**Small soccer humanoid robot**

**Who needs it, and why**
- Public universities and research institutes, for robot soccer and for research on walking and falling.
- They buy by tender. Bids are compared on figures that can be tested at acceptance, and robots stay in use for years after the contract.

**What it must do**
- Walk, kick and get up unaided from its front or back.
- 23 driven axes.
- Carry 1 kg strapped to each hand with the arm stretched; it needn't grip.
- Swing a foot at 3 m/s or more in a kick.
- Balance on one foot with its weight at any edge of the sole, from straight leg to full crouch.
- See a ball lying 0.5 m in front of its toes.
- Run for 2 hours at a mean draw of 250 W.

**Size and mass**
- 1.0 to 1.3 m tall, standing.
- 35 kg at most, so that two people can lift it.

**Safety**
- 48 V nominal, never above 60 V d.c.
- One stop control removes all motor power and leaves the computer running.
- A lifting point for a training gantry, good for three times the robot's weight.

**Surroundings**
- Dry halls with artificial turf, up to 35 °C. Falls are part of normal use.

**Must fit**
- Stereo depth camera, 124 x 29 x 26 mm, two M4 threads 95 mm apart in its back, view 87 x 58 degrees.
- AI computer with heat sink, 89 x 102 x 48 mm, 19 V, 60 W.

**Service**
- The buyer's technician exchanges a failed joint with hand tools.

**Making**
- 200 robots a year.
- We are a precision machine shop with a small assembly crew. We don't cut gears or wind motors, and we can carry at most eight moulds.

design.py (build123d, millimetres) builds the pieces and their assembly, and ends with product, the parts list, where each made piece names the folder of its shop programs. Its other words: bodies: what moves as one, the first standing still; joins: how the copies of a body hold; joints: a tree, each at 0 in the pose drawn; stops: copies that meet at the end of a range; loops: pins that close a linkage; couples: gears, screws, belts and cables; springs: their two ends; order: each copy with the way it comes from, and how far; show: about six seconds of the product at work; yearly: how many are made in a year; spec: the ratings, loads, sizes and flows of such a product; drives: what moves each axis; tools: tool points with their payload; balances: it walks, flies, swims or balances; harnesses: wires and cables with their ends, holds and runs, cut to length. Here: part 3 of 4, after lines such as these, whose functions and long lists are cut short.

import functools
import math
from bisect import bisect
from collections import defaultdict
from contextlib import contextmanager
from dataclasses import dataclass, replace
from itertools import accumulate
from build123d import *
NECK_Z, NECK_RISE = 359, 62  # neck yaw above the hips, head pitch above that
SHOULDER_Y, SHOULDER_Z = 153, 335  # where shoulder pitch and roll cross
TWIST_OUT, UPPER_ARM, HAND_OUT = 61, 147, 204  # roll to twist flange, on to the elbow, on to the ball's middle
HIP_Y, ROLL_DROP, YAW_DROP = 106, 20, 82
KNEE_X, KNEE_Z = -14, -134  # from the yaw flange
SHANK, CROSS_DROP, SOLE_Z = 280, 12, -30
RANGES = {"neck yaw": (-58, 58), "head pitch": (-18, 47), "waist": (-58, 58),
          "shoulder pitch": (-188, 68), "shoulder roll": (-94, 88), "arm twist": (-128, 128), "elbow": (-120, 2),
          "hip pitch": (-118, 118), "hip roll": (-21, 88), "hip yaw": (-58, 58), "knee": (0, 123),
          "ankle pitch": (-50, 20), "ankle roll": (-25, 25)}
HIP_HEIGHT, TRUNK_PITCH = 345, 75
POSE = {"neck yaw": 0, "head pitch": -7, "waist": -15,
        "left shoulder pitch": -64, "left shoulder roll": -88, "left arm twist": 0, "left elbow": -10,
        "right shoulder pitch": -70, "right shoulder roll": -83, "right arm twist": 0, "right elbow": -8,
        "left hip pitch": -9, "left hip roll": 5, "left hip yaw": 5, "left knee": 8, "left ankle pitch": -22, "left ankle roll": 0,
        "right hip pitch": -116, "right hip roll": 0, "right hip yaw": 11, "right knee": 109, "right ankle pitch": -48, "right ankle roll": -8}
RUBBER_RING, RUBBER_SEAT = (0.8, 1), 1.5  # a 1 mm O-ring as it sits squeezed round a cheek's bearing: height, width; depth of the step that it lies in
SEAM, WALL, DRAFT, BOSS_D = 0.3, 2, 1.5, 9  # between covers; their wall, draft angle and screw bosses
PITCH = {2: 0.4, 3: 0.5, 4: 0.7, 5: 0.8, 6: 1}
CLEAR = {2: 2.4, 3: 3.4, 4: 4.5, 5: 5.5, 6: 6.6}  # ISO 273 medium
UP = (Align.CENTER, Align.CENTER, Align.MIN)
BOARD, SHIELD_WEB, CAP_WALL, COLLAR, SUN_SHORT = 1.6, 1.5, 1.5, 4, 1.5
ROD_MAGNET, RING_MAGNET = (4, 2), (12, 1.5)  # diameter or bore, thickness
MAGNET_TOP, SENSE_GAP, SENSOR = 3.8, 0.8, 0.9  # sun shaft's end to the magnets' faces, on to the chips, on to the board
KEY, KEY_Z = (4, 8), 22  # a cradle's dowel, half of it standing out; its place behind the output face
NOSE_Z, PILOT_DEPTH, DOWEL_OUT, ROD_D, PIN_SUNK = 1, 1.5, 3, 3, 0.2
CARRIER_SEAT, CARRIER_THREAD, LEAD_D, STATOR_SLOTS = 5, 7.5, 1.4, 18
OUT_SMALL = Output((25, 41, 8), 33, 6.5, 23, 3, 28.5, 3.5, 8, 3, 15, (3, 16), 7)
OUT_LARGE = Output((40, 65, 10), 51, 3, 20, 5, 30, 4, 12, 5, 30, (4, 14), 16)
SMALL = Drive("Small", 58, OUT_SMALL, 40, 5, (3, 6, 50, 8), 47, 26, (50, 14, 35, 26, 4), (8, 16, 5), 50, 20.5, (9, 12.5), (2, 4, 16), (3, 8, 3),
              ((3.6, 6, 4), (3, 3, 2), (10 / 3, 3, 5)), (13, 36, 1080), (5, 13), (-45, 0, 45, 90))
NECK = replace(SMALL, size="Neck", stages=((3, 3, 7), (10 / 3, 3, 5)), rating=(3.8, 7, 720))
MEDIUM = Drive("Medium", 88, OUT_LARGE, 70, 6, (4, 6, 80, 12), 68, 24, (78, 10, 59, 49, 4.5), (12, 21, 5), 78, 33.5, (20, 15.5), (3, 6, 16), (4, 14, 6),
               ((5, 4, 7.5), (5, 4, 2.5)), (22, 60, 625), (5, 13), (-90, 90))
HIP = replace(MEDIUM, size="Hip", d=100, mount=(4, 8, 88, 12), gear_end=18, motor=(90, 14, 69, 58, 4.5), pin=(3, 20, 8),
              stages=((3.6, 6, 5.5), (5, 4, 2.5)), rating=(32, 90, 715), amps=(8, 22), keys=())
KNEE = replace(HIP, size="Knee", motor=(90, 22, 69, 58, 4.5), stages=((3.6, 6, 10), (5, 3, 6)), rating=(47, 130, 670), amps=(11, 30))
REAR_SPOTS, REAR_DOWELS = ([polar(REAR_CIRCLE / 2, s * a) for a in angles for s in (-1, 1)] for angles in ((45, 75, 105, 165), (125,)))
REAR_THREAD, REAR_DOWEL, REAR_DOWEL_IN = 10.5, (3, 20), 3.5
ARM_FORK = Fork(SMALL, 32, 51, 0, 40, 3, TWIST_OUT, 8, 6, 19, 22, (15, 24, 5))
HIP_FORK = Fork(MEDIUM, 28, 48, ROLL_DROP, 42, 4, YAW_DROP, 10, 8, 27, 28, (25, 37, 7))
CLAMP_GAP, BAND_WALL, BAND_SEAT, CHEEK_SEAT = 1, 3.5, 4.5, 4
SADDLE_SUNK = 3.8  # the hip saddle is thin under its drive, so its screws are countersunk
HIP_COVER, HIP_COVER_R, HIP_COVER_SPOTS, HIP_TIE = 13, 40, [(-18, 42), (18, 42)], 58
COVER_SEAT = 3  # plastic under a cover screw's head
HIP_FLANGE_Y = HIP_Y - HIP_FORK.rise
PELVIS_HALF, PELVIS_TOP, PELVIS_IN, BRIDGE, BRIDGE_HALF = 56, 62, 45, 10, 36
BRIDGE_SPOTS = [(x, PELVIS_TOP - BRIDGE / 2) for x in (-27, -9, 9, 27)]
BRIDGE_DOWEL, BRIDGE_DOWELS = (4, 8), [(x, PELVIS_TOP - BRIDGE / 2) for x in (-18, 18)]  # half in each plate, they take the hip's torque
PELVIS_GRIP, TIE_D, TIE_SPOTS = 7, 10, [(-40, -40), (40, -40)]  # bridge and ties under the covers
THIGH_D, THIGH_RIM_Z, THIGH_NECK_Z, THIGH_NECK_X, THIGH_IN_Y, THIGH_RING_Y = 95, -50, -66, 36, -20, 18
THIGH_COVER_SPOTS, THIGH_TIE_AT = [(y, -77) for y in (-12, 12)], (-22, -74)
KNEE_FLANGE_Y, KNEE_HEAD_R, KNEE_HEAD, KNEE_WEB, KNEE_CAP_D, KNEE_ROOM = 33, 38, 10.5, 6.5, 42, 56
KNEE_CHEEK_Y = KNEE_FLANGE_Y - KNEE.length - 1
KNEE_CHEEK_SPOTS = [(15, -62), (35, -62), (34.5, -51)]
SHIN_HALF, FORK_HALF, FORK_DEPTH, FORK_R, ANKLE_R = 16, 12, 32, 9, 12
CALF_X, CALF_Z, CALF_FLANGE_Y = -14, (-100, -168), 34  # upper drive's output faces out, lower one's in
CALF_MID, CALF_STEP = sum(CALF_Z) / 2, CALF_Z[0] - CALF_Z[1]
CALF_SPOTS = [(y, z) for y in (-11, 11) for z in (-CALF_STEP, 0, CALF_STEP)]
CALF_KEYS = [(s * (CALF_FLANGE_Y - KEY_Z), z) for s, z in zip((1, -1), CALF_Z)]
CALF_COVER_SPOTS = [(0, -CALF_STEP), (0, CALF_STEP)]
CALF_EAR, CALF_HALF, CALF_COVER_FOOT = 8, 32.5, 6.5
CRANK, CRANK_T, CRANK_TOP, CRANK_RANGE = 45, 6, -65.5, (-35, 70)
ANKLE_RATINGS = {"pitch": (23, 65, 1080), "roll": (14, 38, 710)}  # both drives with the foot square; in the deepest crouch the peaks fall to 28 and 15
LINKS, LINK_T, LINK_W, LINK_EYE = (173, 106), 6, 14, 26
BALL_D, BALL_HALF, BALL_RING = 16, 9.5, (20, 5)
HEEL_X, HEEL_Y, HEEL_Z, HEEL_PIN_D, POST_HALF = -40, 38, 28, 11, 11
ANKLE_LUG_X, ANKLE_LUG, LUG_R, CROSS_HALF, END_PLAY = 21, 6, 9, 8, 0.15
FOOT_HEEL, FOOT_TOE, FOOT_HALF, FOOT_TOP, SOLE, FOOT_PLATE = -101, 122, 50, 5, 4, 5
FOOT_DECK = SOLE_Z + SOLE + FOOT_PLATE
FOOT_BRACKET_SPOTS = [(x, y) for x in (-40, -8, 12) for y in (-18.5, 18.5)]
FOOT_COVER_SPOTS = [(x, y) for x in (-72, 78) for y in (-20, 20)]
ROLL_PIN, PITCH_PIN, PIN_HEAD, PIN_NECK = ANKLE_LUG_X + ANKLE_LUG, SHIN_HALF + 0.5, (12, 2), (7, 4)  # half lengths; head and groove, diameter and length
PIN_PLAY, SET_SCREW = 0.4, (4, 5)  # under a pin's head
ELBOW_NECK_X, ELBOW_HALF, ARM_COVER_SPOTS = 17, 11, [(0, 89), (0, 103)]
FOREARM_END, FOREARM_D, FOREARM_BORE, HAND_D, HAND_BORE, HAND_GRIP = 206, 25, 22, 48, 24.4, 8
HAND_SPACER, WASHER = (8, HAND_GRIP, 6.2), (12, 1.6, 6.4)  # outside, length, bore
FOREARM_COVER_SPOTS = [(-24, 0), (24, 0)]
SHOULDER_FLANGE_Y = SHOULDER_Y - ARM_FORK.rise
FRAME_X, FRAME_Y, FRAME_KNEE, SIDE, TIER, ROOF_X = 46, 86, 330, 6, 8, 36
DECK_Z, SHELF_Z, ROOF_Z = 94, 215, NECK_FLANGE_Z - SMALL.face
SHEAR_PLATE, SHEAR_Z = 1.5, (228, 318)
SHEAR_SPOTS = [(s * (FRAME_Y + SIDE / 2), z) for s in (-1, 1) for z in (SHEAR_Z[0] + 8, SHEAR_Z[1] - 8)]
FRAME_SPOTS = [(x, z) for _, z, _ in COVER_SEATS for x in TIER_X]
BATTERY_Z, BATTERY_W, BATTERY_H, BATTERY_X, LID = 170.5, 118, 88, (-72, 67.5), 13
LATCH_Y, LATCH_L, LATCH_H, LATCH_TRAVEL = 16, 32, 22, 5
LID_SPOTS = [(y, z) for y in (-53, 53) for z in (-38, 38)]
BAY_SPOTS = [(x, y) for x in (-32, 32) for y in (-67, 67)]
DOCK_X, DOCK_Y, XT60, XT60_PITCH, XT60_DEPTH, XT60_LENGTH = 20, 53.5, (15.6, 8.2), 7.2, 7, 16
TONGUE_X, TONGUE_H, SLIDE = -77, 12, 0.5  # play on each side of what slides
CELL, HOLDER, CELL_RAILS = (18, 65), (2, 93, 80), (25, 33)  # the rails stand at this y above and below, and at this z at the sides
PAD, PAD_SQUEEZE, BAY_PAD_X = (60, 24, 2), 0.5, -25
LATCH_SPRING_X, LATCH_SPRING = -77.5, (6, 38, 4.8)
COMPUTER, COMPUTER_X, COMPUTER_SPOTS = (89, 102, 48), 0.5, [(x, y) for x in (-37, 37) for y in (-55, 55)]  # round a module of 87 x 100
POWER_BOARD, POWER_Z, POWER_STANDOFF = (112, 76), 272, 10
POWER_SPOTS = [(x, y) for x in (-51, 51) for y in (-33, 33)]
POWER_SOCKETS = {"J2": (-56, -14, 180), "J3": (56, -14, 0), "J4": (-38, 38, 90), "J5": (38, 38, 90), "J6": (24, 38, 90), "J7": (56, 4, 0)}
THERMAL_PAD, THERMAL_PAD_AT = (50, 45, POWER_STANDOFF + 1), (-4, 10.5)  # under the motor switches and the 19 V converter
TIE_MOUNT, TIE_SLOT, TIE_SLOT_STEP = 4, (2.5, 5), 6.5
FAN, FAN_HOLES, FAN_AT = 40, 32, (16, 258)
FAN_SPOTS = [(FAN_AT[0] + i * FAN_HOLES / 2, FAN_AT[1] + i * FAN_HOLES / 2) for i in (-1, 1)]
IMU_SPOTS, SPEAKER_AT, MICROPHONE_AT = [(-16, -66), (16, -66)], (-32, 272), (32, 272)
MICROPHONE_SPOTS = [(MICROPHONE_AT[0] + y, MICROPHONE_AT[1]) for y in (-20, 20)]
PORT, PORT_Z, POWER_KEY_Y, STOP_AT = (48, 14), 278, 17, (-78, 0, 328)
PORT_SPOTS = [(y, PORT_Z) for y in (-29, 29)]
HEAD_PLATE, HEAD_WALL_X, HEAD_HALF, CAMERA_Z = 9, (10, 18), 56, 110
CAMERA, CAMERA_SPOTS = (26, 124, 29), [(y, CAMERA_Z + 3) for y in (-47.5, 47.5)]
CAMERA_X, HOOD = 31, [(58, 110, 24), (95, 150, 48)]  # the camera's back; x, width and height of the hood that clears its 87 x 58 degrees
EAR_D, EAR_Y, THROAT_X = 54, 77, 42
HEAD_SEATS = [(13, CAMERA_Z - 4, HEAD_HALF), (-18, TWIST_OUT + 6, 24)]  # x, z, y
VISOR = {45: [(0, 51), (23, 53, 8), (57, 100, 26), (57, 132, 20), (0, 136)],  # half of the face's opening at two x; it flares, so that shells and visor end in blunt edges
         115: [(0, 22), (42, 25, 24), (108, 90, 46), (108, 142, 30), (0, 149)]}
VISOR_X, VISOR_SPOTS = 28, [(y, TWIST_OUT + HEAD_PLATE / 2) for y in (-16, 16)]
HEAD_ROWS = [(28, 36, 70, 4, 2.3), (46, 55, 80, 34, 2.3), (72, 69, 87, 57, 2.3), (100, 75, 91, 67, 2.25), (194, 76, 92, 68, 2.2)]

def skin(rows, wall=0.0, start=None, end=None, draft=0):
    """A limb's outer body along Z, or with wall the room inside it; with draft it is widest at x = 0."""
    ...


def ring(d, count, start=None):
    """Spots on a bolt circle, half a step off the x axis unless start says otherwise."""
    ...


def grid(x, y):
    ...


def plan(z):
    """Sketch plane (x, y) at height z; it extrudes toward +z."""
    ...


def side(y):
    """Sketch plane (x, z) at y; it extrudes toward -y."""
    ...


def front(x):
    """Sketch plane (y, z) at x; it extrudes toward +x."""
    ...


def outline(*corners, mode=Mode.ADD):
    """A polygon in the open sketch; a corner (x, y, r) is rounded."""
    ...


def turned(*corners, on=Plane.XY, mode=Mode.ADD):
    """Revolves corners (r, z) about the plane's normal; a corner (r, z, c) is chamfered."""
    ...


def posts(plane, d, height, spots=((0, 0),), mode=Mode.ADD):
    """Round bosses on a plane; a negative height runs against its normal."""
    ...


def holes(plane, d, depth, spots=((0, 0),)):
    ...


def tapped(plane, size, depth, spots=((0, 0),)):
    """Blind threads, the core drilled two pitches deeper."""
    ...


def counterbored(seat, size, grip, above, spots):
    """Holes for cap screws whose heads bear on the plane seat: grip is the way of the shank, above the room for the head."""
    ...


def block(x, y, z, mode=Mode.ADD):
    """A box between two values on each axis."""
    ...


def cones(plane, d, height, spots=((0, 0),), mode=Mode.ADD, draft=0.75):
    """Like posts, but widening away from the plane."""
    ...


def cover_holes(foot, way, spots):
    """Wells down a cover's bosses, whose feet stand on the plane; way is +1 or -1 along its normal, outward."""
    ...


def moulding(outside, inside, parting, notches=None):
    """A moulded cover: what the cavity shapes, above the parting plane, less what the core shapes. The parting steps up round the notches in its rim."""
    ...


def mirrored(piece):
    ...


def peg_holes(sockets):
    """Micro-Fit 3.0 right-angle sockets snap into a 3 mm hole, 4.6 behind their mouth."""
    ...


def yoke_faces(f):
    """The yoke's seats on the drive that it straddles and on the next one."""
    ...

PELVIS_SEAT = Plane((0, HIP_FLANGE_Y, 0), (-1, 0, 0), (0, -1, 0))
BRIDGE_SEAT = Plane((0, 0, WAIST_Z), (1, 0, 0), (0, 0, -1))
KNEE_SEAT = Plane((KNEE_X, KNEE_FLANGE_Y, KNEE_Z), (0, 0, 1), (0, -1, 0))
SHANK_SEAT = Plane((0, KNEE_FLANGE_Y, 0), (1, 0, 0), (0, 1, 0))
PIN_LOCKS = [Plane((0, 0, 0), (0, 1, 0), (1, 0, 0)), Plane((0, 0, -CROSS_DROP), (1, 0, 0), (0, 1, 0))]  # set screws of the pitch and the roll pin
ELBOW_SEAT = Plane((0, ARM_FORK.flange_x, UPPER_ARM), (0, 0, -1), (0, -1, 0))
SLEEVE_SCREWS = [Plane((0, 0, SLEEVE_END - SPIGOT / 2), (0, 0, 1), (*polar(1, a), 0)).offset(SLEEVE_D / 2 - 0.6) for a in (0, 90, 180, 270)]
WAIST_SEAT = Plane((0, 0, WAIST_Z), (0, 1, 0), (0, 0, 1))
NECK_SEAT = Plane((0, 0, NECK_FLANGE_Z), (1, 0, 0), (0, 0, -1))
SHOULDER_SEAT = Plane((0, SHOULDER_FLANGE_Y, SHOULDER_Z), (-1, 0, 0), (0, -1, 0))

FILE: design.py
def make_cell_block():
    """39 cells of size 18650 in two layers, with holders, protection board and XT60 socket."""
    rear, (thick, wide, high) = BATTERY_X[0], HOLDER
    layer = thick + CELL[1]
    cells = [(18.5 * i, 19 * (j - 1.5)) for i in range(-2, 3) for j in range(4)]
    with BuildPart() as pack:
        for x in (rear, rear + layer, rear + 2 * layer):
            block((x, x + thick), (-wide / 2, wide / 2), (-high / 2, high / 2))
        posts(front(rear + thick), *CELL, cells)
        posts(front(rear + thick + layer), *CELL, cells[1:])
        block((rear, DOCK_X - 2), (46.3, 50), (-28, 28))
        block((DOCK_X - 14, DOCK_X), (DOCK_Y - XT60[1] / 2, DOCK_Y + 3.2), (-XT60[0] / 2, XT60[0] / 2))
        block((DOCK_X, DOCK_X + XT60_DEPTH), (DOCK_Y + 1 - XT60[1] / 2, DOCK_Y + XT60[1] / 2 - 1), (1 - XT60[0] / 2, XT60[0] / 2 - 1))
        chamfer(pack.edges().filter_by_position(Axis.X, DOCK_X + XT60_DEPTH - 0.1, DOCK_X + XT60_DEPTH + 0.1), 1)
        holes(front(DOCK_X), 3.5, XT60_DEPTH, [(DOCK_Y, s * XT60_PITCH / 2) for s in (-1, 1)])
    return pack.part


def make_battery_pad():
    """Adhesive foam, drawn free: two take up the cells' length in the case, two the pack's play in the bay."""
    with BuildPart() as pad:
        Box(*PAD, align=UP)
    return pad.part


def make_battery_lid():
    """The grey panel. Two latches slide in a channel behind its finger windows."""
    rear, half = BATTERY_X[0], LATCH_H / 2 + SLIDE
    with BuildPart() as lid:
        with BuildSketch(front(rear - LID)):
            RectangleRounded(BATTERY_W, BATTERY_H, 5)
        extrude(amount=LID)
        chamfer(lid.faces().sort_by(Axis.X)[0].edges(), 1)
        block((rear - LID + 2, rear), (-LATCH_Y - LATCH_L, LATCH_Y + LATCH_L), (-half, half), Mode.SUBTRACT)
        block((TONGUE_X - SLIDE, rear), (-70, 70), (-TONGUE_H / 2 - SLIDE, TONGUE_H / 2 + SLIDE), Mode.SUBTRACT)
        for s in (-1, 1):
            block((rear - LID + 2, rear), (-46, 46), (s * (half + 2), s * (BATTERY_H / 2 - 5)), Mode.SUBTRACT)
            block((rear - LID + 2, rear), (LATCH_TRAVEL - LATCH_Y, LATCH_Y - LATCH_TRAVEL), (s * 3.5, s * half))  # spring guide and inner stop
        with BuildSketch(front(rear - LID)):
            with GridLocations(2 * LATCH_Y + LATCH_L - LATCH_TRAVEL, 1, 2, 1):
                RectangleRounded(LATCH_L - LATCH_TRAVEL - 1, LATCH_H - 2, 4)
        extrude(amount=2, mode=Mode.SUBTRACT)
        counterbored(front(rear - 5), 3, 5, LID, LID_SPOTS)
    return lid.part


def make_battery_latch():
    rear, tip = BATTERY_X[0] - SLIDE, BATTERY_W / 2 + LATCH_TRAVEL - 1
    with BuildPart() as latch:
        block((rear - LID + 2 + 2 * SLIDE, rear), (LATCH_Y, LATCH_Y + LATCH_L), (-LATCH_H / 2, LATCH_H / 2))
        with BuildSketch(plan(-TONGUE_H / 2)):
            outline((TONGUE_X, LATCH_Y + 1), (rear, LATCH_Y + 1), (rear, tip - 4), (TONGUE_X + 1, tip), (TONGUE_X, tip))
        extrude(amount=TONGUE_H)
        with BuildSketch(front(rear - 2)):
            with Locations((LATCH_Y + LATCH_L / 2, 0)):
                RectangleRounded(19, LATCH_H - 5, 4)
        extrude(amount=-LID, mode=Mode.SUBTRACT)
        holes(side(LATCH_Y), LATCH_SPRING[0] + 0.6, -3, [(LATCH_SPRING_X, 0)])
    return latch.part


# ---------------------------------------------------------------- boards and bought units of the trunk
def make_power_board():
    with BuildPart() as board:
        with BuildSketch():
            Rectangle(*POWER_BOARD)
        extrude(amount=BOARD)
        holes(plan(0), 3.2, BOARD, POWER_SPOTS)
        peg_holes(POWER_SOCKETS.values())
    return board.part


def make_thermal_pad():
    """Soft gap filler, drawn free: it leads the power board's heat into the rear plate."""
    with BuildPart() as pad:
        Box(*THERMAL_PAD, align=UP)
    return pad.part


def make_standoff():
    with BuildPart() as standoff:
        with BuildSketch():
            RegularPolygon(2.75, 6, major_radius=False)
            Circle(1.5, mode=Mode.SUBTRACT)
        extrude(amount=POWER_STANDOFF)
    return standoff.part


def make_tie_mount():
    """The cable lies along x on its saddle; the tie passes beneath."""
    with BuildPart() as mount:
        Box(8, 10, 1, align=UP)
        Box(8, 4, TIE_MOUNT, align=UP)
        block((-2.2, 2.2), (-3, 3), (1, TIE_MOUNT - 1), Mode.SUBTRACT)
    return mount.part


def make_dock_plug():
    """XT60: two pins in a shroud."""
    with BuildPart() as plug:
        block((0, XT60_LENGTH), (-XT60[1] / 2, XT60[1] / 2), (-XT60[0] / 2, XT60[0] / 2))
        block((0, XT60_DEPTH + 0.5), (0.8 - XT60[1] / 2, XT60[1] / 2 - 0.8), (0.8 - XT60[0] / 2, XT60[0] / 2 - 0.8), Mode.SUBTRACT)
        posts(front(1), 3.5, XT60_DEPTH, [(0, s * XT60_PITCH / 2) for s in (-1, 1)])
    return plug.part


def make_computer():
    """The module between a carrier of its own outline and a heat sink with four lugs; the fins run across, in the fans' draught."""
    x, y, high = COMPUTER
    with BuildPart() as computer:
        with Locations((COMPUTER_X, 0)):
            Box(x, y, high / 2, align=UP)
        with Locations(*COMPUTER_SPOTS):
            Box(10, 10, COVER_SEAT, align=UP)
        with GridLocations(6, 1, 14, 1):
            Box(1.5, y - 30, high, align=UP)
        holes(plan(0), CLEAR[3], COVER_SEAT, COMPUTER_SPOTS)
    return computer.part


def make_fan():
    with BuildPart() as fan:
        with BuildSketch():
            RectangleRounded(FAN, FAN, 3)
            Circle(FAN / 2 - 1, mode=Mode.SUBTRACT)
            Circle(9)
            with PolarLocations(14, 7):
                Rectangle(11, 3)
        extrude(amount=10)
        holes(plan(0), CLEAR[3], 10, grid(FAN_HOLES, FAN_HOLES))
    return fan.part


def make_inertial_unit():
    with BuildPart() as unit:
        Box(40, 22, COVER_SEAT, align=UP)
        Box(24, 22, 12, align=UP)
        holes(plan(0), CLEAR[3], COVER_SEAT, [(x, 0) for x, _ in IMU_SPOTS])
    return unit.part


def make_speaker():
    with BuildPart() as speaker:
        turned((0, -2), (9, -2), (9, 0), (20, 0), (20, 3.5), (18, 3.5), (7, 1.5), (0, 2.5))
    return speaker.part


def make_microphone_array():
    with BuildPart() as array:
        posts(plan(6), 56, BOARD)
        posts(plan(6 + BOARD), 4, 1.5, ring(48, 6))
        posts(plan(0), 6, 6, ring(40, 2, 0))
        holes(plan(0), 3, 6, ring(40, 2, 0))
    return array.part


def make_port_panel():
    """Panel sockets for Ethernet and USB and the power key; its flange lies behind the cover, on z = 0."""
    with BuildPart() as panel:
        block((-PORT[0] / 2, PORT[0] / 2), (-PORT[1] / 2, PORT[1] / 2), (-WALL, 11))
        Box(PORT[0] + 18, PORT[1], 6, align=UP)
        block((-21, -9.3), (-4, 4), (-WALL, 9), Mode.SUBTRACT)  # RJ45
        block((-4.5, 8), (-2.6, 2.6), (-WALL, 7), Mode.SUBTRACT)  # USB-A
        posts(plan(-WALL), 8, -1, [(POWER_KEY_Y, 0)])
        holes(plan(0), 3, 6, [(y, 0) for y, _ in PORT_SPOTS])
    return panel.part


def make_stop_button():
    with BuildPart() as button:
        turned((0, -18), (7, -18), (7, -9), (8, -9), (8, 0), (9.5, 0), (9.5, 2), (6, 2), (6, 4), (9, 4), (9, 7, 1.5), (0, 7))
    return button.part


# ---------------------------------------------------------------- head
def make_head_frame():
    """A plate on the neck yoke with a wall for the camera."""
    z, (x0, x1), top = TWIST_OUT, HEAD_WALL_X, CAMERA_Z + 8
    with BuildPart() as frame:
        block((-24, VISOR_X), (-24, 24), (z, z + HEAD_PLATE))
        with BuildSketch(front(x0)):
            outline((-24, z), (24, z), (24, z + 18, 9), (HEAD_HALF, top - 18, 4), (HEAD_HALF, top, 3), (-HEAD_HALF, top, 3), (-HEAD_HALF, top - 18, 4), (-24, z + 18, 9))
            outline((-14, z + 18, 7), (14, z + 18, 7), (42, top - 8, 7), (-42, top - 8, 7), mode=Mode.SUBTRACT)
        extrude(amount=x1 - x0)
        holes(plan(z), OUT_SMALL.pilot, HEAD_PLATE - 1.5)
        tapped(plan(z), 3, 5.5, ring(OUT_SMALL.circle, 6, 0))
        posts(front(x1), BOSS_D, CAMERA_X - x1, CAMERA_SPOTS)
        holes(front(x0), CLEAR[4], CAMERA_X - x0, CAMERA_SPOTS)
        for s in (-1, 1):
            for x, high, y in HEAD_SEATS:
                tapped(side(s * y), 3, s * 6, [(x, high)])
        tapped(front(VISOR_X), 3, -6, VISOR_SPOTS)
    return frame.part


def make_depth_camera():
    deep, wide, high = CAMERA
    with BuildPart() as camera:
        with BuildSketch(front(0)):
            SlotOverall(wide, high)
        extrude(amount=deep)
        holes(front(deep), 10, -1, [(y, 0) for y in (-47.5, -12, 12, 47.5)])
        holes(front(0), 4, 6, [(y, z - CAMERA_Z) for y, z in CAMERA_SPOTS])
    return camera.part


@functools.cache
def head_body(wall):
    """The head with its two ear discs, or with wall the room in it; the chin rises from the seam for draft."""
    chin, ear = HEAD_ROWS[0][0] + wall + 0.2, [HEAD_SEATS[0][:2]]
    with BuildPart() as head:
        add(skin(HEAD_ROWS, wall, (8, "flat"), (81, "dome")))
        with BuildSketch(front(-20)):
            outline((-60, 0), (60, 0), (60, chin + 1.5), (0, chin), (-60, chin + 1.5))
        extrude(amount=120, mode=Mode.SUBTRACT)
        for s in (-1, 1):
            cones(side(s * (EAR_Y - 1.4 * wall)), EAR_D - 2 * wall, s * 14, ear, draft=8)
            if not wall:
                holes(side(s * EAR_Y), EAR_D - 6, s * 0.8, ear)
    return head.part


def face_opening(gap):
    with BuildPart() as opening:
        for x, half in VISOR.items():
            half = [(max(y - gap, 0), z + math.copysign(gap, CAMERA_Z - z), *r) for y, z, *r in half]
            with BuildSketch(front(x)):
                outline(*half, *((-y, *rest) for y, *rest in half[-2:0:-1]))
        loft(ruled=True)
    return opening.part


def head_form():
    with BuildPart() as outside:
        add(head_body(0))
        for x, z, y in HEAD_SEATS:
            cover_holes(side(y), -1, [(x, z)])
    with BuildPart() as inside:
        add(head_body(WALL))
        for x, z, y in HEAD_SEATS:
            cones(side(y), BOSS_D, -60, [(x, z)], Mode.SUBTRACT)
    with BuildPart() as notches:
        with BuildSketch(plan(0)):  # open under the nape, for the neck
            outline((-90, -5), (THROAT_X, -5), (THROAT_X - 3, 46, 7), (-90, 46))
        extrude(amount=TWIST_OUT - 8)
        with BuildSketch(front(20)):
            outline((-5, 20), (46, 20), (46, TWIST_OUT - 1, 6), (-5, TWIST_OUT + 2))
        extrude(amount=-110)
        add(face_opening(0))
    return outside.part, inside.part, Plane((0, SEAM / 2, 0), z_dir=(0, 1, 0)), notches.part


@functools.cache
def make_left_head_shell():
    return moulding(*head_form())


def make_right_head_shell():
    return mirrored(make_left_head_shell())


def hood(wall):
    with BuildPart() as funnel:
        for x, wide, high in HOOD:
            with BuildSketch(front(x)), Locations((0, CAMERA_Z)):
                SlotOverall(wide + 2 * wall, high + 2 * wall)
        loft()
    return funnel.part


def make_visor():
    """The face, with a hood that flares from the camera's glass to the skin."""
    hood_outside, hood_inside = hood(1.5), hood(0)
    with BuildPart() as room:
        add(head_body(WALL))
        add(hood_outside, mode=Mode.SUBTRACT)
        posts(front(VISOR_X), BOSS_D + 1, 70, VISOR_SPOTS, Mode.SUBTRACT)
    with BuildPart() as visor:
        add(face_opening(SEAM))
        posts(front(VISOR_X - 1), 11, 30, VISOR_SPOTS)
        add(head_body(0), mode=Mode.INTERSECT)
        add(room.part, mode=Mode.SUBTRACT)
        add(hood_inside, mode=Mode.SUBTRACT)
        cover_holes(front(VISOR_X), 1, VISOR_SPOTS)
    return visor.part


# ---------------------------------------------------------------- list of pieces
PIECES = {}
BRIGHT, BLACK, WHITE_PAINT, BLACK_PAINT = "#dcdcd8 anodised aluminium", "#1b1b1e anodised aluminium", "#f1f1f4 paint", "#17171a paint"
AL6061, AL7075 = "aluminium 6061-T6", "aluminium 7075-T6"


def made(material, finish, *names, like=None):
    for name in names:
        PIECES[name] = {"folder": (like or name).lower().replace(" ", "_"), "material": material, "finish": finish}


def bought(name, sold_as, material, finish, grams, threads=(), **more):
    PIECES[name] = {"bought": sold_as, "material": material, "finish": finish, "grams": grams, **({"threads": list(threads)} if threads else {}), **more}


def threads(size, plane, depth, spots):
    return [{"male": False, "d": size, "pitch": PITCH[size], "from": list(plane.from_local_coords(p)), "to": list(plane.from_local_coords((*p, depth)))} for p in spots]


def motor_size(k):
    return "Small" if k is NECK else k.size


def shell_size(k):
    return "Large" if k.d == HIP.d else k.size


def flange_size(k):
    return "Small" if k.out is OUT_SMALL else "Large"


made(AL6061, BLACK, "Small housing", "Medium housing", "Hip housing", "Knee housing",
     *[f"{size} {piece}" for size in ("Small", "Medium", "Large") for piece in ("end shield", "cap", "journal cap")])
for piece in ("housing", "end shield", "cap", "journal cap"):
    made(AL6061, BRIGHT, f"Neck {piece}", like=f"Small {piece}")
made(AL7075, BLACK, "Small flange", "Large flange", "Hip yoke", "Hip cheek", "Foot plate")
made(AL7075, BRIGHT, "Arm saddle", "Arm band", "Arm yoke", "Arm cheek", "Hip saddle", "Hip band", "Pelvis bridge", "Pelvis plate", "Pelvis tie",
     "Left thigh", "Right thigh", "Left shank", "Right shank", "Left knee cheek", "Right knee cheek", "Calf clamp", "Crank", "Long link", "Short link",
     "Ankle bracket", "Elbow frame", "Roof", "Handle")
made(AL6061, BRIGHT, "Arm sleeve", "Forearm", "Deck", "Shelf", "Left side frame", "Right side frame", "Head frame")
made("aluminium 5052-H32", "aluminium", "Front plate", "Rear plate")
made("alloy steel 42CrMo4", "blackened steel", "Ankle cross", "Heel pin")  # from quenched and tempered bar
made("ABS", "#f1f1f4 plastic", "Chest cover", "Back cover")
made("ABS", "#17171a plastic", "Hip cover", "Foot cover")
made("PA12", WHITE_PAINT, "Front pelvis cover", "Rear pelvis cover", "Thigh collar", "Front thigh cover", "Rear thigh cover",
     "Left calf cover", "Right calf cover", "Upper arm cover", "Forearm cover")
made("PA12", BLACK_PAINT, "Left flank", "Right flank", "Visor")
made("ABS", "#26282e paint", "Left head shell", "Right head shell")
made("PA12", "#6c6a72 plastic", "Battery lid", "Battery case")
made("PA12", "black plastic", "Battery bay", "Battery latch", "Cable anchor")
made("ABS", "black plastic", "Knee ring", "Knee cap")
made("rubber", "black rubber", "Sole", "Hand")
made("brass C360", "brass", "Encoder hub")
made("stainless steel 303", "stainless steel", "Magnet cup", "Ankle roll pin", "Ankle pitch pin")  # not magnetic; the ankle's bushes run dry
made("foam", "black foam", "Battery pad")
made("FR4", "green", "Small driver board", "Large driver board", "Power board")

# Grams of stator, rotor, ring gear, carrier, sun and spring pin
for k, grams in ((SMALL, (113, 49, 74, 65, 7, 0.3)), (NECK, (113, 49, 74, 53, 7, 0.3)), (MEDIUM, (205, 68, 167, 113, 17, 0.9)), (HIP, (305, 118, 117, 139, 15, 0.7)), (KNEE, (425, 176, 132, 201, 21, 0.7))):
    made(AL7075, "aluminium", f"{motor_size(k)} rotor hub")
    made("stainless steel 304", "stainless steel", f"{motor_size(k)} encoder rod")
    motor = f"frameless torque motor {k.motor[0]} x {k.motor[1]}, bore {k.motor[3]}, 48 V"
    bought(f"{motor_size(k)} stator", motor, "laminated silicon steel, copper", "copper", grams[0])
    bought(f"{motor_size(k)} rotor", motor, "steel ring with neodymium magnets", "nickel", grams[1])
    bought(f"Spring pin {k.pin[0]}x{k.pin[1]}", "slotted spring pin ISO 8752 {} x {}, heavy duty".format(*k.pin), "spring steel", "blackened steel", grams[5])
    gears = f"{len(k.stages)}-stage planetary reducer set {k.gear_d} x {k.collar_z - k.bearing_end:g}, {k.ratio}:1, case-hardened, {k.stages[0][1]} output planets"
    bought(f"{k.size} ring gear", gears, "alloy steel", "blackened steel", grams[2])
    bought(f"{k.size} planet carrier", gears, "alloy steel", "steel", grams[3], threads(k.out.carrier_screw[0], plan(k.bearing_end), CARRIER_THREAD, ring(k.out.dowel_circle, 3)))
    bought(f"{k.size} sun shaft", gears, "alloy steel", "ground steel", grams[4])
for size, sold_as, grams in (("Small", "25 x 41 x 8, split outer ring, 3.83 kN", (29, 21)), ("Large", "40 x 65 x 10, split outer ring, 10.6 kN", (93, 67))):
    for race, weight in zip(("outer", "inner"), grams):
        bought(f"{size} output bearing {race} ring", f"crossed roller bearing {sold_as}, width selected to 0.03", "bearing steel", "ground steel", weight)
bought("Small encoder ring", "encoder ring magnet 12 x 18 x 1.5, 16 poles on its face, N35SH", "neodymium", "nickel", 1.6)
bought("Large encoder ring", "encoder ring magnet 12 x 20 x 1.5, 16 poles on its face, N35SH", "neodymium", "nickel", 2.3)
bought("Encoder magnet", "diametric encoder disc 4 x 2, N35SH", "neodymium", "nickel", 0.2)
BALL_BEARINGS = {(8, 16, 5): "688", (12, 21, 5): "6801", (15, 24, 5): "6802", (25, 37, 7): "6805"}
for race in ("outer", "inner"):
    PIECES.update({f"Bearing {number} {race} ring": {"bought": f"BEARING {number}"} for number in BALL_BEARINGS.values()})
bought("Ankle bush", "flanged composite bush 8 x 10 x 5.5, flange 15", "mild steel strip with sintered bronze and PTFE lining", "tin-plated steel", 1.9)
bought("Hand spacer", "round spacer M6 x 8, bore 6.2, outside 8, aluminium", "aluminium", "aluminium", 0.4)
PIECES["Set screw M4x5"] = {"bought": "ISO4026 M4x5", "finish": "blackened steel"}
PIECES["Hand washer"] = {"bought": "ISO7089 M6"}
bought("Rubber ring 24", "O-ring 24 x 1, NBR 70", "rubber", "black rubber", 0.1)
bought("Rubber ring 37", "O-ring 37 x 1, NBR 70", "rubber", "black rubber", 0.1)
bought("Swivel ring", "spherical plain bearing 6 x 20 with wide-angle spacers, 19 wide", "bearing steel", "steel", 4.6)
bought("Swivel ball", "spherical plain bearing 6 x 20 with wide-angle spacers, 19 wide", "bearing steel", "chrome", 14.7)
bought("Standoff", "hexagon standoff M3 x 10, female both ends", "brass", "brass", 1.5, threads(3, Plane.XY, POWER_STANDOFF, [(0, 0)]))
bought("Thermal pad", "soft insulating thermal pad {} x {} x {}, 3 W/m K, one adhesive face".format(*THERMAL_PAD), "silicone rubber", "grey rubber", 70)
bought("Cell block", "lithium-ion pack 13S3P 18650, 48 V 10.5 Ah, with protection board, fuse and thermistor", "steel cans", "#3a6ea5 plastic", 2050)
bought("Tie mount", "adhesive saddle for 2.5 mm cable ties, 8 x 10", "pa6", "black plastic", 0.2)
bought("Dock plug", "XT60 plug 30 A", "pa6", "yellow plastic", 4)
bought("Latch spring", "compression spring 0.6 x 6, free length 50, 0.45 N/mm", "spring steel", "steel", 0.8)
bought("Computer", "AI computer module 87 x 100, 200 TOPS, on a compact carrier with heat sink and Wi-Fi 6, 19 V 60 W", "aluminium", "dark grey paint", 720)
bought("Fan", "axial fan 40 x 40 x 10, 12 V 1 W, 11 m3/h", "pbt", "black plastic", 14)
bought("Inertial unit", "nine-axis inertial unit 5 V 0.3 W", "aluminium", "red paint", 22)
bought("Speaker", "flat neodymium voice speaker, 40 mm, 4 ohm 3 W", "steel", "black paint", 10)
bought("Microphone array", "ring of six microphones, USB 5 V 0.5 W", "glass epoxy", "black plastic", 12, threads(3, Plane.XY, 6, ring(40, 2, 0)))
bought("Port panel", "panel USB hub with RJ45, USB-A and latching power key", "abs", "black plastic", 18, threads(3, Plane.XY, 6, [(y, 0) for y, _ in PORT_SPOTS]))
bought("Stop button", "latching stop button 16 mm, low head, 2 NC 1 A", "pa6", "red plastic", 9, [{"male": True, "d": 16, "pitch": 1, "from": [0, 0, 0], "to": [0, 0, -9]}])
bought("Stop button nut", "ring nut M16 x 1", "pa6", "grey plastic", 1.5, [{"male": False, "d": 16, "pitch": 1, "from": [0, 0, 0], "to": [0, 0, 4]}])
bought("Depth camera", "stereo depth camera 124 x 29 x 26, USB 5 V 3.5 W", "aluminium", "dark grey paint", 116, threads(4, front(0), 6, [(y, z - CAMERA_Z) for y, z in CAMERA_SPOTS]))
bought("Strap", "two-leg webbing sling with padded grip, 150 kg", "fabric", "black fabric", 70)


# ---------------------------------------------------------------- placing the copies, in the order of assembly
PLACES, BODIES, STEPS = defaultdict(list), defaultdict(list, trunk=[]), [[]]
JOINS, JOINTS, COUPLES, DRIVES, LOOPS, SPRINGS, STOPS, SOCKETS, MOUNTS, JOURNALS = [], [], [], [], [], [], [], {}, {}, {}
FRAME = {"trunk": Pos(0, 0, HIP_HEIGHT) * Rot(0, TRUNK_PITCH, 0)}
FLIP = Rot(180, 0, 0)
X, Y, Z = Vector(1, 0, 0), Vector(0, 1, 0), Vector(0, 0, 1)


def point(place, at=(0, 0, 0)):
    return [round(v, 4) for v in (place * Pos(*at)).position]


def direction(place, way):
    return [round(v, 7) for v in (place * Pos(*Vector(way).normalized())).position - place.position]


def on(body, plane, s=1):
    """A plane of a left link, placed on that body; s = -1 takes its mirror image."""
    return FRAME[body] * Plane(*[(v.X, s * v.Y, v.Z) for v in (plane.origin, plane.x_dir, plane.z_dir)]).location


def hinge(name, parent, child, at, axis, angle=None, limits=None):
    """Sets the child's frame; the range is counted from the pose."""
    angle = POSE[name] if angle is None else angle
    low, high = limits or RANGES[name.removeprefix("left ").removeprefix("right ")]
    JOINTS.append({"name": name, "type": "hinge", "on": parent, "moves": child, "at": point(FRAME[parent], at), "axis": direction(FRAME[parent], axis),
                   "range": [round(low - angle, 1), round(high - angle, 1)]})
    FRAME[child] = FRAME[parent] * Pos(*at) * Rot(*(axis * angle))


def copy(piece, body, place):
    PLACES[piece].append(place)
    BODIES[body].append(f"{piece}-{len(PLACES[piece])}")
    return BODIES[body][-1]


def step(names, place, way, travel=90):
    """way: the side that they come from, or a list of moves from their place outward."""
    if isinstance(way, list):
        entry = {"path": [[round(v * move.length, 4) for v in direction(place, move)] for move in way]}
    else:
        entry = {"from": direction(place, way), "travel": travel}
    STEPS[-1].append({"put": names, **(entry if STEPS[-1] else {})})


def put(piece, body, place, way=Z, travel=90, **joins):
    """One copy, brought in from the side way of its own frame; press=other joins it to that copy."""
    name = copy(piece, body, place)
    step([name], place, way, travel)
    JOINS.extend([name, other, how] for how, other in joins.items())
    return name


@contextmanager
def group(name, place, way, travel=90):
    """What is put in here is built aside, then brought in as one."""
    STEPS.append([])
    yield
    steps = STEPS.pop()
    STEPS[-1].append({"group": name, "steps": steps})
    step([f"@{name}"], place, way, travel)


SCREW_NAMES = {"ISO4762": "Screw M", "ISO10642": "Sunk screw M", "ISO7380": "Button screw M", "TAPPING": "Tapping screw "}


def screws(size, length, body, seat, spots=((0, 0),), way=1, standard="ISO4762"):
    """Screws whose heads bear on the seat's plane and face along its normal, or against it with way = -1."""
    piece = f"{SCREW_NAMES[standard]}{size}x{length}"
    PIECES[piece] = {"bought": f"{standard} {piece.split()[-1]}", "finish": "blackened steel"}
    step([copy(piece, body, seat * Pos(*p) * Rot(90 - 90 * way, 0, 0)) for p in spots], seat, Z * way, length + 22)


def dowel(d, length, body, place, way=Z, **joins):
    PIECES[f"Dowel {d}x{length}"] = {"bought": f"ISO2338 {d}x{length}", "finish": "ground steel"}
    return put(f"Dowel {d}x{length}", body, place, way, length + 20, **joins)


def rings(name, outer_body, inner_body, place, way=Z, travel=90):
    pair = [copy(f"{name} outer ring", outer_body, place), copy(f"{name} inner ring", inner_body, place)]
    step(pair, place, way, travel)
    return pair


def tie_mount(name, body, plane, host, s=1):
    MOUNTS[name] = put("Tie mount", body, on(body, plane, s), Z, 10, glue=host)  # by its own adhesive pad


def cover_screws(body, foot, spots, way=1):
    screws(3, 8, body, foot * Pos(0, 0, way * COVER_SEAT), spots, way)


def flange_screws(out, body, face):
    screws(out.screw, out.screw_length, body, face * Pos(0, 0, out.seat), ring(out.circle, 6))


def mount_screws(k, body, seat, every=1):
    screws(k.mount[0], k.mount[3], body, seat * Pos(0, 0, NOSE_Z), k.mount_spots[::every], -1, "ISO10642")


def rating(values):
    return dict(zip(("rated", "peak", "speed"), values))


def drive(k, joint, case, seat, output, face, way=Z, travel=90, journal=None):
    """One drive: its housing at seat on the body case, its flange against face on the body output. journal: the bearing on its rear cap."""
    rotor, flange, bearing = f"{joint} rotor", face * FLIP, f"Bearing {BALL_BEARINGS[k.rotor_bearing]}"
    rear = seat * Pos(0, 0, k.length - HIP.length if k is KNEE else 0)  # the knee's longer housing takes the hip's shield and cap
    with group(f"{joint} drive", seat, way, travel):
        housing = put(f"{k.size} housing", case, seat)
        outer, inner = rings(f"{flange_size(k)} output bearing", case, output, seat * Pos(0, 0, k.out.head))
        carrier = put(f"{k.size} planet carrier", output, flange)
        hub = put(f"{flange_size(k)} flange", output, flange, -Z)
        screws(*k.out.carrier_screw, output, flange * Pos(0, 0, CARRIER_SEAT), ring(k.out.dowel_circle, 3), -1)
        gear = put(f"{k.size} ring gear", case, seat, glue=housing)  # bonded and pinned while a press holds it on the bearing's split ring
        for pin in k.pin_seats:
            put(f"Spring pin {k.pin[0]}x{k.pin[1]}", case, seat * pin.offset(PIN_SUNK).location, -Z, 30, press=housing)
        stator = put(f"{motor_size(k)} stator", case, seat, glue=housing)
        with group(rotor, seat, Z):
            sun = put(f"{k.size} sun shaft", rotor, seat)
            drum = put(f"{motor_size(k)} rotor hub", rotor, seat, press=sun)
            magnets = put(f"{motor_size(k)} rotor", rotor, seat, -Z, glue=drum)
            fore = rings(bearing, case, rotor, seat * Pos(0, 0, k.collar_z - k.rotor_bearing[2]), -Z)
            aft = rings(bearing, case, rotor, seat * Pos(0, 0, k.collar_z + COLLAR))
        shield = put(f"{shell_size(k)} end shield", case, rear)  # the rear bearing's compound cures under a 20 N weight on its outer ring, which preloads the pair
        end = seat * Pos(0, 0, k.sun_end)
        bush = put("Encoder hub", rotor, end, glue=sun)
        put(f"{flange_size(k)} encoder ring", rotor, end * Pos(0, 0, MAGNET_TOP - RING_MAGNET[1]), glue=bush)
        with group(f"{joint} encoder", seat, Z):  # bonded into the carrier while the hub holds its far end on the axis
            rod = put(f"{motor_size(k)} encoder rod", output, flange * Pos(0, 0, k.bearing_end))
            cup = put("Magnet cup", output, end, glue=rod)
            put("Encoder magnet", output, end * Pos(0, 0, MAGNET_TOP - ROD_MAGNET[1]), glue=cup)
        board = put(f"{flange_size(k)} driver board", case, seat * Pos(0, 0, k.board_z), solder=stator, glue=shield)  # bedded in heat-conducting silicone
        if journal:
            with group(f"{joint} journal", seat, Z):  # pressed by its inner ring while the bare cap lies on an anvil
                cap = put(f"{shell_size(k)} journal cap", case, rear)
                JOURNALS[output], pressed = rings(f"Bearing {BALL_BEARINGS[journal]}", output, case, seat * Pos(0, 0, k.length + 1))
            JOINS.append([pressed, cap, "press"])
        else:
            put(f"{shell_size(k)} cap", case, rear)
        screws(k.cap_screw[0], k.cap_screw[2], case, seat * Pos(0, 0, k.length - k.cap_screw[0] - 0.2), k.cap_spots)
    JOINS.extend([[rod, carrier, "glue"], [fore[0], gear, "glue"], [fore[1], sun, "press"], [aft[0], shield, "glue"], [aft[1], sun, "press"]])
    main = next(j for j in JOINTS if j["name"] == joint)
    JOINTS.append({"name": rotor, "type": "hinge", "on": case, "moves": rotor, "at": point(seat), "axis": main["axis"]})
    COUPLES.append({"follows": rotor, "drive": joint, "ratio": k.ratio if main["on"] == case else -k.ratio, "between": [sun, carrier], "unit": True})
    DRIVES.append({"joint": joint, "by": [stator, magnets], **rating(k.rating), "brake": False})
    SOCKETS[joint] = board


def clamp_drive(f, joint, body, saddle, place, seat, output, yoke):
    """Lays a drive on the dowel of the saddle at place and draws the band shut."""
    key = (place.inverse() * seat * Pos(0, 0, KEY_Z)).position
    dowel(*KEY, body, place * Pos(key - Z * (f.drive.d + KEY[1]) / 2), press=saddle)
    drive(NECK if body == "neck" else f.drive, joint, body, seat, output, yoke * yoke_faces(f)[0].location,
          Vector(direction(seat.inverse() * place, Z)), journal=f.bearing)
    middle = place * Pos(0, f.offset, f.rise)
    band = put(saddle.split("-")[0].replace("saddle", "band"), body, middle)
    screws(f.screw, 12, body, middle * Pos(0, 0, BAND_SEAT), f.clamp_spots)
    housing = last("housing", body)
    JOINS.extend([half, housing, "clamp"] for half in (saddle, band))


def last(word, body):
    return [name for name in BODIES[body] if word in name][-1]


def close_yoke(piece, body, place, way=Z):
    """A cheek slides by hand over the bearing on the drive's cap; the rubber ring, bonded in its mouth, grips the outer ring."""
    race, number = JOURNALS[body].split("-")
    bearing = next(size for size, name in BALL_BEARINGS.items() if name in race)
    with group(f"{body} cheek", place, way, 40):
        cheek = put(piece, body, place)
        rubber = put(f"Rubber ring {bearing[1]}", body, PLACES[race][int(number) - 1] * Pos(0, 0, RUBBER_SEAT - RUBBER_RING[1]), -Z, 30, glue=cheek)
    JOINS.append([JOURNALS[body], rubber, "press"])


def cable_anchor(k, joint, body, seat):
    MOUNTS[joint] = put("Cable anchor", body, seat * Pos(0, 0, k.length + 1 + HIP_FORK.bearing[2]), Z, 30, glue=last("journal cap", body))


def saddle_slope(f, along=0):
    """The sloping face between a saddle's foot and its upper ear, in the frame of a left hip or shoulder."""
    foot, ear = Vector(along, *((0, 25) if f.offset else (23, 20))), Vector(along, f.rise - CLAMP_GAP / 2 - 11, f.ear - f.offset)
    return Plane(foot + (ear - foot) * 0.55, X, X.cross(ear - foot))


def cheek_place(f, yoke):
    return yoke * Plane((f.cheek_x, 0, 0), -Y, -X).location


def fit_cheek(f, body, yoke):
    place = cheek_place(f, yoke)
    close_yoke("Hip cheek" if f is HIP_FORK else "Arm cheek", body, place)
    screws(f.screw, 12, body, place * Pos(0, 0, CHEEK_SEAT), f.cheek_spots)


SIDES = (("left", 1), ("right", -1))
hinge("waist", "trunk", "pelvis", (0, 0, 0), Z)
hinge("neck yaw", "trunk", "neck", (0, 0, NECK_Z), Z)
hinge("head pitch", "neck", "head", (0, 0, NECK_RISE), Y)
for n, s in SIDES:
    hinge(f"{n} shoulder pitch", "trunk", f"{n} shoulder", (0, s * SHOULDER_FLANGE_Y, SHOULDER_Z), Y)
    hinge(f"{n} shoulder roll", f"{n} shoulder", f"{n} shoulder yoke", (0, s * ARM_FORK.rise, 0), X * s)
    hinge(f"{n} arm twist", f"{n} shoulder yoke", f"{n} upper arm", (0, s * TWIST_OUT, 0), Y)
    hinge(f"{n} elbow", f"{n} upper arm", f"{n} forearm", (0, s * UPPER_ARM, 0), Z * s)
    hinge(f"{n} hip pitch", "pelvis", f"{n} hip", (0, s * HIP_FLANGE_Y, 0), Y)
    hinge(f"{n} hip roll", f"{n} hip", f"{n} hip yoke", (0, s * HIP_FORK.rise, -ROLL_DROP), X * s)
    hinge(f"{n} hip yaw", f"{n} hip yoke", f"{n} thigh", (0, 0, -YAW_DROP), Z * s)
    hinge(f"{n} knee", f"{n} thigh", f"{n} shank", (KNEE_X, 0, KNEE_Z), Y)
    hinge(f"{n} ankle pitch", f"{n} shank", f"{n} cross", (0, 0, -SHANK), Y)
    hinge(f"{n} ankle roll", f"{n} cross", f"{n} foot", (0, 0, -CROSS_DROP), X * s)
TRUNK = FRAME["trunk"]
OUTWARD = Plane((0, 0, 0), X, Y)
NECK_SADDLE = on("neck", Plane((0, 0, NECK_RISE - ARM_FORK.rise), Y, Z))


def build_frame():
    t = "trunk"
    put("Deck", t, TRUNK)
    drive(MEDIUM, "waist", t, on(t, WAIST_SEAT), "pelvis", on("pelvis", BRIDGE_SEAT))
    mount_screws(MEDIUM, t, on(t, WAIST_SEAT))
    put("Inertial unit", t, TRUNK * Pos(0, IMU_SPOTS[0][1], DECK_Z + TIER))
    cover_screws(t, on(t, plan(DECK_Z + TIER)), IMU_SPOTS)
    for n, s in SIDES:
        with group(f"{n} side", TRUNK, Y * s):
            frame = put(f"{n.title()} side frame", t, TRUNK)
            low, high = Vector(-FRAME_X, FRAME_Y + SIDE / 2, FRAME_KNEE), Vector(2 - ROOF_X, FRAME_Y + SIDE / 2, ROOF_Z + TIER)
            tie_mount(f"{n} arm", t, Plane(low + (high - low) * 0.4, Y, (high - low).cross(Y)), frame, s)
            if s == 1:
                tie_mount("battery", t, Plane((-28, FRAME_Y, SHELF_Z - 7), X, -Y), frame)
            drive(SMALL, f"{n} shoulder pitch", t, on(t, SHOULDER_SEAT, s), f"{n} shoulder", on(f"{n} shoulder", OUTWARD, s))
            mount_screws(SMALL, t, on(t, SHOULDER_SEAT, s))
            put("Fan", t, on(t, Plane((FAN_AT[0], FRAME_Y, FAN_AT[1]), X, -Y), s), Z, 20)
            screws(3, 16, t, on(t, side(s * (FRAME_Y - 10))), FAN_SPOTS, s)
        outside = on(t, side(s * (FRAME_Y + SIDE)))
        if s == 1:
            screws(4, 12, t, outside, FRAME_SPOTS[:2], -s, "ISO10642")
            with group("shelf", TRUNK, -Y):
                put("Shelf", t, TRUNK)
                put("Computer", t, TRUNK * Pos(0, 0, SHELF_Z + TIER))
                cover_screws(t, on(t, plan(SHELF_Z + TIER)), COMPUTER_SPOTS)
                with group("bay", TRUNK, -Z):
                    bay = put("Battery bay", t, TRUNK * Pos(0, 0, BATTERY_Z))
                    put("Dock plug", t, TRUNK * Pos(DOCK_X, DOCK_Y, BATTERY_Z), -Y, 30, glue=bay)
                    for e in (-1, 1):
                        put("Battery pad", t, on(t, Plane((BAY_PAD_X, BATTERY_W / 2 + PAD[2] - PAD_SQUEEZE, BATTERY_Z), X, -Y), e), Z, 30, glue=bay)
                cover_screws(t, on(t, plan(SHELF_Z)), BAY_SPOTS, -1)
            screws(4, 12, t, outside, FRAME_SPOTS[2:4], -s, "ISO10642")
            with group("roof", TRUNK, -Y):
                roof = put("Roof", t, TRUNK)
                for name, y in (("neck", -8), ("camera", 8)):
                    tie_mount(name, t, Plane((-ROOF_X, y, ROOF_Z + TIER / 2), Z, -X), roof)
                seat = on(t, NECK_SEAT) * Rot(0, 0, 180)
                drive(NECK, "neck yaw", t, seat, "neck", NECK_SADDLE)
                mount_screws(NECK, t, seat)
        screws(4, 12, t, outside, FRAME_SPOTS[4:] if s == 1 else FRAME_SPOTS, -s, "ISO10642")
    chest = on(t, front(FRAME_X))
    with group("front plate", TRUNK, X):
        plate = put("Front plate", t, chest)
        put("Speaker", t, chest * Pos(*SPEAKER_AT, SHEAR_PLATE), glue=plate)
        put("Microphone array", t, chest * Pos(*MICROPHONE_AT, SHEAR_PLATE))
        screws(3, 6, t, chest, MICROPHONE_SPOTS, -1, "ISO7380")
    screws(3, 8, t, chest * Pos(0, 0, SHEAR_PLATE), SHEAR_SPOTS, 1, "ISO7380")
    back = on(t, Plane((-FRAME_X, 0, 0), -Y, -X))
    with group("rear plate", TRUNK, -X):
        plate = put("Rear plate", t, back)
        middle = back * Pos(0, POWER_Z)
        step([copy("Standoff", t, middle * Pos(*p, SHEAR_PLATE)) for p in POWER_SPOTS], back, Z)
        screws(3, 6, t, middle, POWER_SPOTS, -1, "ISO7380")
        put("Thermal pad", t, middle * Pos(*THERMAL_PAD_AT, SHEAR_PLATE), glue=plate)
        put("Power board", t, middle * Pos(0, 0, SHEAR_PLATE + POWER_STANDOFF))
        screws(3, 6, t, middle * Pos(0, 0, SHEAR_PLATE + POWER_STANDOFF + BOARD), POWER_SPOTS, 1, "ISO7380")
    screws(3, 8, t, back * Pos(0, 0, SHEAR_PLATE), SHEAR_SPOTS, 1, "ISO7380")


def build_pelvis():
    p, pelvis = "pelvis", FRAME["pelvis"]
    with group("dowelled bridge", pelvis, -Z):
        bridge = put("Pelvis bridge", p, pelvis)
        for _, s in SIDES:
            for x, z in BRIDGE_DOWELS:
                dowel(*BRIDGE_DOWEL, p, on(p, Plane((x, PELVIS_IN - BRIDGE_DOWEL[1] / 2, z), X, Y), s), press=bridge)
    flange_screws(OUT_LARGE, p, on(p, BRIDGE_SEAT))
    for n, s in SIDES:
        turn = pelvis * Rot(0, 0, 90 - 90 * s)
        with group(f"{n} pelvis half", turn, Y):
            plate = put("Pelvis plate", p, turn)
            tie_mount(f"{n} leg", p, Plane((-14, PELVIS_IN + 6.5, PELVIS_TOP), X, Z), plate, s)
            drive(HIP, f"{n} hip pitch", p, on(p, PELVIS_SEAT, s), f"{n} hip", hip_saddle(n, s))
            mount_screws(HIP, p, on(p, PELVIS_SEAT, s))
        if s == 1:
            step([copy("Pelvis tie", p, on(p, side(0)) * Pos(*spot)) for spot in TIE_SPOTS], pelvis, -Y)
        screws(4, 16, p, turn * side(PELVIS_IN + PELVIS_GRIP).location, BRIDGE_SPOTS + TIE_SPOTS, -1)


def hip_saddle(n, s):
    return on(f"{n} hip", Plane((0, 0, 0), X * s, Y * s))


def crank_angle(axis, heel, length):
    """The angle, down from straight ahead, at which a link of that length reaches the heel."""
    d = heel - axis
    reach = (d.length ** 2 + CRANK ** 2 - length ** 2) / (2 * CRANK * math.hypot(d.X, d.Z))
    return math.degrees(math.atan2(-d.Z, d.X) - math.acos(reach))


def heel_ball(pitch, roll, y):
    return (Pos(0, 0, -SHANK) * Rot(0, pitch, 0) * Pos(0, 0, -CROSS_DROP) * Rot(roll, 0, 0) * Pos(HEEL_X, y, HEEL_Z)).position


def ankle_pin(piece, cross, place, lock):
    put(piece, cross, place)
    put("Set screw M4x5", cross, on(cross, lock.offset(PIN_NECK[0] / 2 + SET_SCREW[1])), Z, 25)


def build_foot(n):
    foot, cross, place = f"{n} foot", f"{n} cross", FRAME[f"{n} foot"]
    bracket = put("Ankle bracket", foot, place)
    for e in (-1, 1):
        put("Ankle bush", foot, on(foot, Plane((e * ANKLE_LUG_X, 0, 0), Z, X * -e)), Z, 12, press=bracket)
    put("Ankle cross", cross, FRAME[cross])
    ankle_pin("Ankle roll pin", cross, on(foot, front(0)), PIN_LOCKS[1])
    under = place * Pos(0, 0, SOLE_Z + SOLE)
    plate = put("Foot plate", foot, under, -Z)
    screws(4, 10, foot, under, FOOT_BRACKET_SPOTS, -1, "ISO10642")
    put("Sole", foot, place * Pos(0, 0, SOLE_Z), -Z, glue=plate)
    put("Foot cover", foot, place)
    cover_screws(foot, on(foot, plan(FOOT_DECK)), FOOT_COVER_SPOTS)
    put("Heel pin", foot, on(foot, side(0)) * Pos(HEEL_X, HEEL_Z), press=bracket)


def build_shank(n, s):
    shank, cross, foot, place = f"{n} shank", f"{n} cross", f"{n} foot", FRAME[f"{n} shank"]
    frame = put(f"{n.title()} shank", shank, place)
    for e in (-1, 1):
        put("Ankle bush", shank, on(shank, Plane((0, e * FORK_HALF, -SHANK), Z, Y * -e)), Z, 12, press=frame)
    with group(foot, FRAME[cross], -Z):
        build_foot(n)
    ankle_pin("Ankle pitch pin", cross, on(cross, OUTWARD, s), PIN_LOCKS[0])
    cranks, housings = list(zip(("upper", "lower"), CALF_Z, (s, -s), LINKS, ("Long link", "Short link"))), []
    for level, z, e, length, _ in cranks:
        name, pin_plane = f"{n} {level} crank", Vector(CALF_X, e * (CALF_FLANGE_Y + CRANK_T + BALL_HALF), z)
        roll = s * POSE[f"{n} ankle roll"]
        angle = crank_angle(pin_plane, heel_ball(POSE[f"{n} ankle pitch"], roll, e * HEEL_Y), length)
        hinge(name, shank, name, (CALF_X, e * CALF_FLANGE_Y, z), Y, angle, CRANK_RANGE)
        dowel(*KEY, shank, on(shank, Plane((CALF_X + (SMALL.d + KEY[1]) / 2, CALF_KEYS[0][0], z), Y, -X), e), press=frame)
        drive(SMALL, name, shank, on(shank, Plane((CALF_X, CALF_FLANGE_Y, z), X, -Y), e), name, on(name, OUTWARD, e), -X)
        housings.append(last("housing", shank))
    for entry, (axis, other) in zip(DRIVES[-2:], (("pitch", "roll"), ("roll", "pitch"))):  # the two cranks work as a differential
        entry.update({"joint": f"{n} ankle {axis}", "with": f"{n} ankle {other}", **rating(ANKLE_RATINGS[axis])})
    middle = place * Pos(CALF_X, 0, CALF_MID)
    clamp = put("Calf clamp", shank, middle, -X)
    screws(4, 12, shank, middle * front(-BAND_SEAT).location, CALF_SPOTS, -1)
    JOINS.extend([half, housing, "clamp"] for half in (frame, clamp) for housing in housings)
    put(f"{n.title()} calf cover", shank, middle, -X)
    screws(3, 16, shank, middle * front(-CALF_COVER_FOOT - 11).location, CALF_COVER_SPOTS, -1)
    for level, z, e, length, piece in cranks:
        name, link = f"{n} {level} crank", f"{n} {level} link"
        crank = on(name, OUTWARD, e)
        put("Crank", name, crank)
        flange_screws(OUT_SMALL, name, crank)
        top, heel = crank * Pos(CRANK, 0, CRANK_T + BALL_HALF), on(foot, Plane((HEEL_X, HEEL_Y, HEEL_Z), X, Y), e)
        along = top.position - heel.position
        FRAME[link] = Plane(heel.position, along, along.cross(Vector(direction(place, X)))).location
        with group(link, top, Z, 40):
            bar = put(piece, link, FRAME[link])
            for x, body, ball in ((0, foot, heel), (length, name, top)):
                pair = [copy("Swivel ring", link, FRAME[link] * Pos(x, 0)), copy("Swivel ball", body, ball)]
                step(pair, FRAME[link], Z, 30)
                JOINS.append([pair[0], bar, "press"])
        screws(6, 25, name, top * Pos(0, 0, BALL_HALF), standard="ISO7380")
        screws(6, 30, foot, heel * Pos(0, 0, BALL_HALF), standard="ISO7380")
        JOINTS.append({"name": link, "type": "ball", "on": name, "moves": link, "at": point(top), "axis": direction(FRAME[link], X)})
        LOOPS.append({"between": [link, foot], "type": "ball", "at": point(heel), "axis": direction(heel, Z)})


def build_leg(n, s):
    hip, fork, thigh, shank, f = f"{n} hip", f"{n} hip yoke", f"{n} thigh", f"{n} shank", HIP_FORK
    place, yoke = hip_saddle(n, s), on(fork, Plane((0, 0, 0), X, -Z))
    hub, base = (yoke * face.location for face in yoke_faces(f))
    saddle = put("Hip saddle", hip, place)
    screws(5, 12, hip, place * Pos(0, 0, SADDLE_SUNK), ring(OUT_LARGE.circle, 6), 1, "ISO10642")
    roll, yaw, knee = on(hip, Plane((f.flange_x, f.rise, -ROLL_DROP), Z, -X), s), on(thigh, Plane((0, 0, 0), -Y, -Z), s), on(thigh, KNEE_SEAT, s)
    clamp_drive(f, f"{n} hip roll", hip, saddle, place, roll, fork, yoke)
    tie_mount(hip, hip, saddle_slope(f, 4), saddle, s)
    with group(f"{n} leg", yoke, [X * 5, Z * 90]):
        frame = put(f"{n.title()} thigh", thigh, FRAME[thigh])
        with group(f"{n} dowelled yaw drive", yaw, -Z):
            drive(MEDIUM, f"{n} hip yaw", thigh, yaw, fork, base)
            for at in REAR_DOWELS:
                dowel(*REAR_DOWEL, thigh, yaw * Pos(*at, MEDIUM.housing_end - REAR_DOWEL_IN), press=last("housing", thigh))
        screws(3, 30, thigh, yaw * Pos(0, 0, -THIGH_NECK_Z), REAR_SPOTS)
        put("Thigh collar", thigh, yaw, -Z)
        mount_screws(MEDIUM, thigh, yaw, 2)
        drive(KNEE, f"{n} knee", thigh, knee, shank, on(shank, SHANK_SEAT, s), journal=f.bearing)
        mount_screws(KNEE, thigh, knee)
        put("Knee ring", thigh, knee * Pos(0, 0, NOSE_Z - 1), -Z, glue=frame)  # ring and cap are on adhesive tape and peel off the screws under them
        put("Hip yoke", fork, yoke, -Z)
        flange_screws(OUT_LARGE, fork, base)
        for way, piece in ((1, "Front thigh cover"), (-1, "Rear thigh cover")):
            put(piece, thigh, FRAME[thigh], X * way, 50)
            cover_screws(thigh, on(thigh, front(way * THIGH_NECK_X)), THIGH_COVER_SPOTS, way)
        head = on(shank, SHANK_SEAT, s)
        with group(shank, head, Z):
            build_shank(n, s)
        flange_screws(OUT_LARGE, shank, head)
        put("Knee cap", shank, head * Pos(0, 0, KNEE_HEAD - 1), glue=last(" shank", shank))
        close_yoke(f"{n.title()} knee cheek", shank, FRAME[shank], Y * -s)
        screws(4, 12, shank, on(shank, side(s * (KNEE_CHEEK_Y - CHEEK_SEAT))), KNEE_CHEEK_SPOTS, s)
        cable_anchor(KNEE, f"{n} knee", thigh, knee)
    flange_screws(OUT_LARGE, fork, hub)
    fit_cheek(f, fork, yoke)
    cable_anchor(MEDIUM, f"{n} hip roll", hip, roll)
    for cover, way in ((yoke * front(f.flange_x + f.arm).location, [Z * 3, X * -s * 110]), (cheek_place(f, yoke) * Pos(0, 0, f.cheek), Z)):
        put("Hip cover", fork, cover, way, 13)
        cover_screws(fork, cover, HIP_COVER_SPOTS)


def build_arm(n, s):
    shoulder, fork, arm, forearm, f = f"{n} shoulder", f"{n} shoulder yoke", f"{n} upper arm", f"{n} forearm", ARM_FORK
    place, yoke, elbow = on(shoulder, OUTWARD, s), on(fork, OUTWARD, s), on(forearm, Plane((0, 0, 0), Z, Y), s)
    hub, base = (face.location for face in yoke_faces(f))
    along = Plane((0, 0, 0), X * -s, Y * s)
    saddle = put("Arm saddle", shoulder, place)
    flange_screws(OUT_SMALL, shoulder, place)
    clamp_drive(f, f"{n} shoulder roll", shoulder, saddle, place, on(shoulder, Plane((f.flange_x, f.rise, 0), Z - Y, -X), s), fork, yoke)
    tie_mount(f"{shoulder} in", shoulder, saddle_slope(f), saddle, s)
    tie_mount(f"{shoulder} out", shoulder, Plane((-f.band / 2, 17, -8), Z, -X), saddle, s)
    upper, twist = on(arm, along), on(arm, Plane((0, 0, 0), -X, Y), s)
    with group(f"{n} arm", yoke, X):
        put("Arm sleeve", arm, upper)
        drive(SMALL, f"{n} arm twist", arm, twist, fork, yoke * base)
        mount_screws(SMALL, arm, twist)
        put("Arm yoke", fork, yoke, -Z)
        flange_screws(OUT_SMALL, fork, yoke * base)
        put("Elbow frame", arm, upper)
        for seat in SLEEVE_SCREWS:
            screws(4, 10, arm, upper * seat.location, standard="ISO7380")
        drive(SMALL, f"{n} elbow", arm, upper * ELBOW_SEAT.location, forearm, elbow * hub, journal=f.bearing)
        mount_screws(SMALL, arm, upper * ELBOW_SEAT.location)
        for turn in (0, 180):
            put("Upper arm cover", arm, upper * Rot(0, 0, turn), X)
            cover_screws(arm, upper * Rot(0, 0, turn) * front(ELBOW_NECK_X).location, ARM_COVER_SPOTS)
        with group(forearm, elbow, X):
            put("Arm yoke", forearm, elbow)
            put("Forearm", forearm, elbow)
            flange_screws(OUT_SMALL, forearm, elbow * base)
            put("Forearm cover", forearm, on(forearm, along), Z, 160)
            screws(2.9, 16, forearm, elbow * base * Pos(0, 0, f.base + 1), FOREARM_COVER_SPOTS, 1, "TAPPING")
            put("Hand", forearm, elbow * Pos(0, 0, HAND_OUT))
            put("Hand spacer", forearm, elbow * Pos(0, 0, FOREARM_END))
            put("Hand washer", forearm, elbow * Pos(0, 0, FOREARM_END + HAND_GRIP))
            screws(6, 20, forearm, elbow * Pos(0, 0, FOREARM_END + HAND_GRIP + WASHER[1]), standard="ISO7380")
        flange_screws(OUT_SMALL, forearm, elbow * hub)
        fit_cheek(f, forearm, elbow)
    flange_screws(OUT_SMALL, fork, yoke * hub)
    fit_cheek(f, fork, yoke)
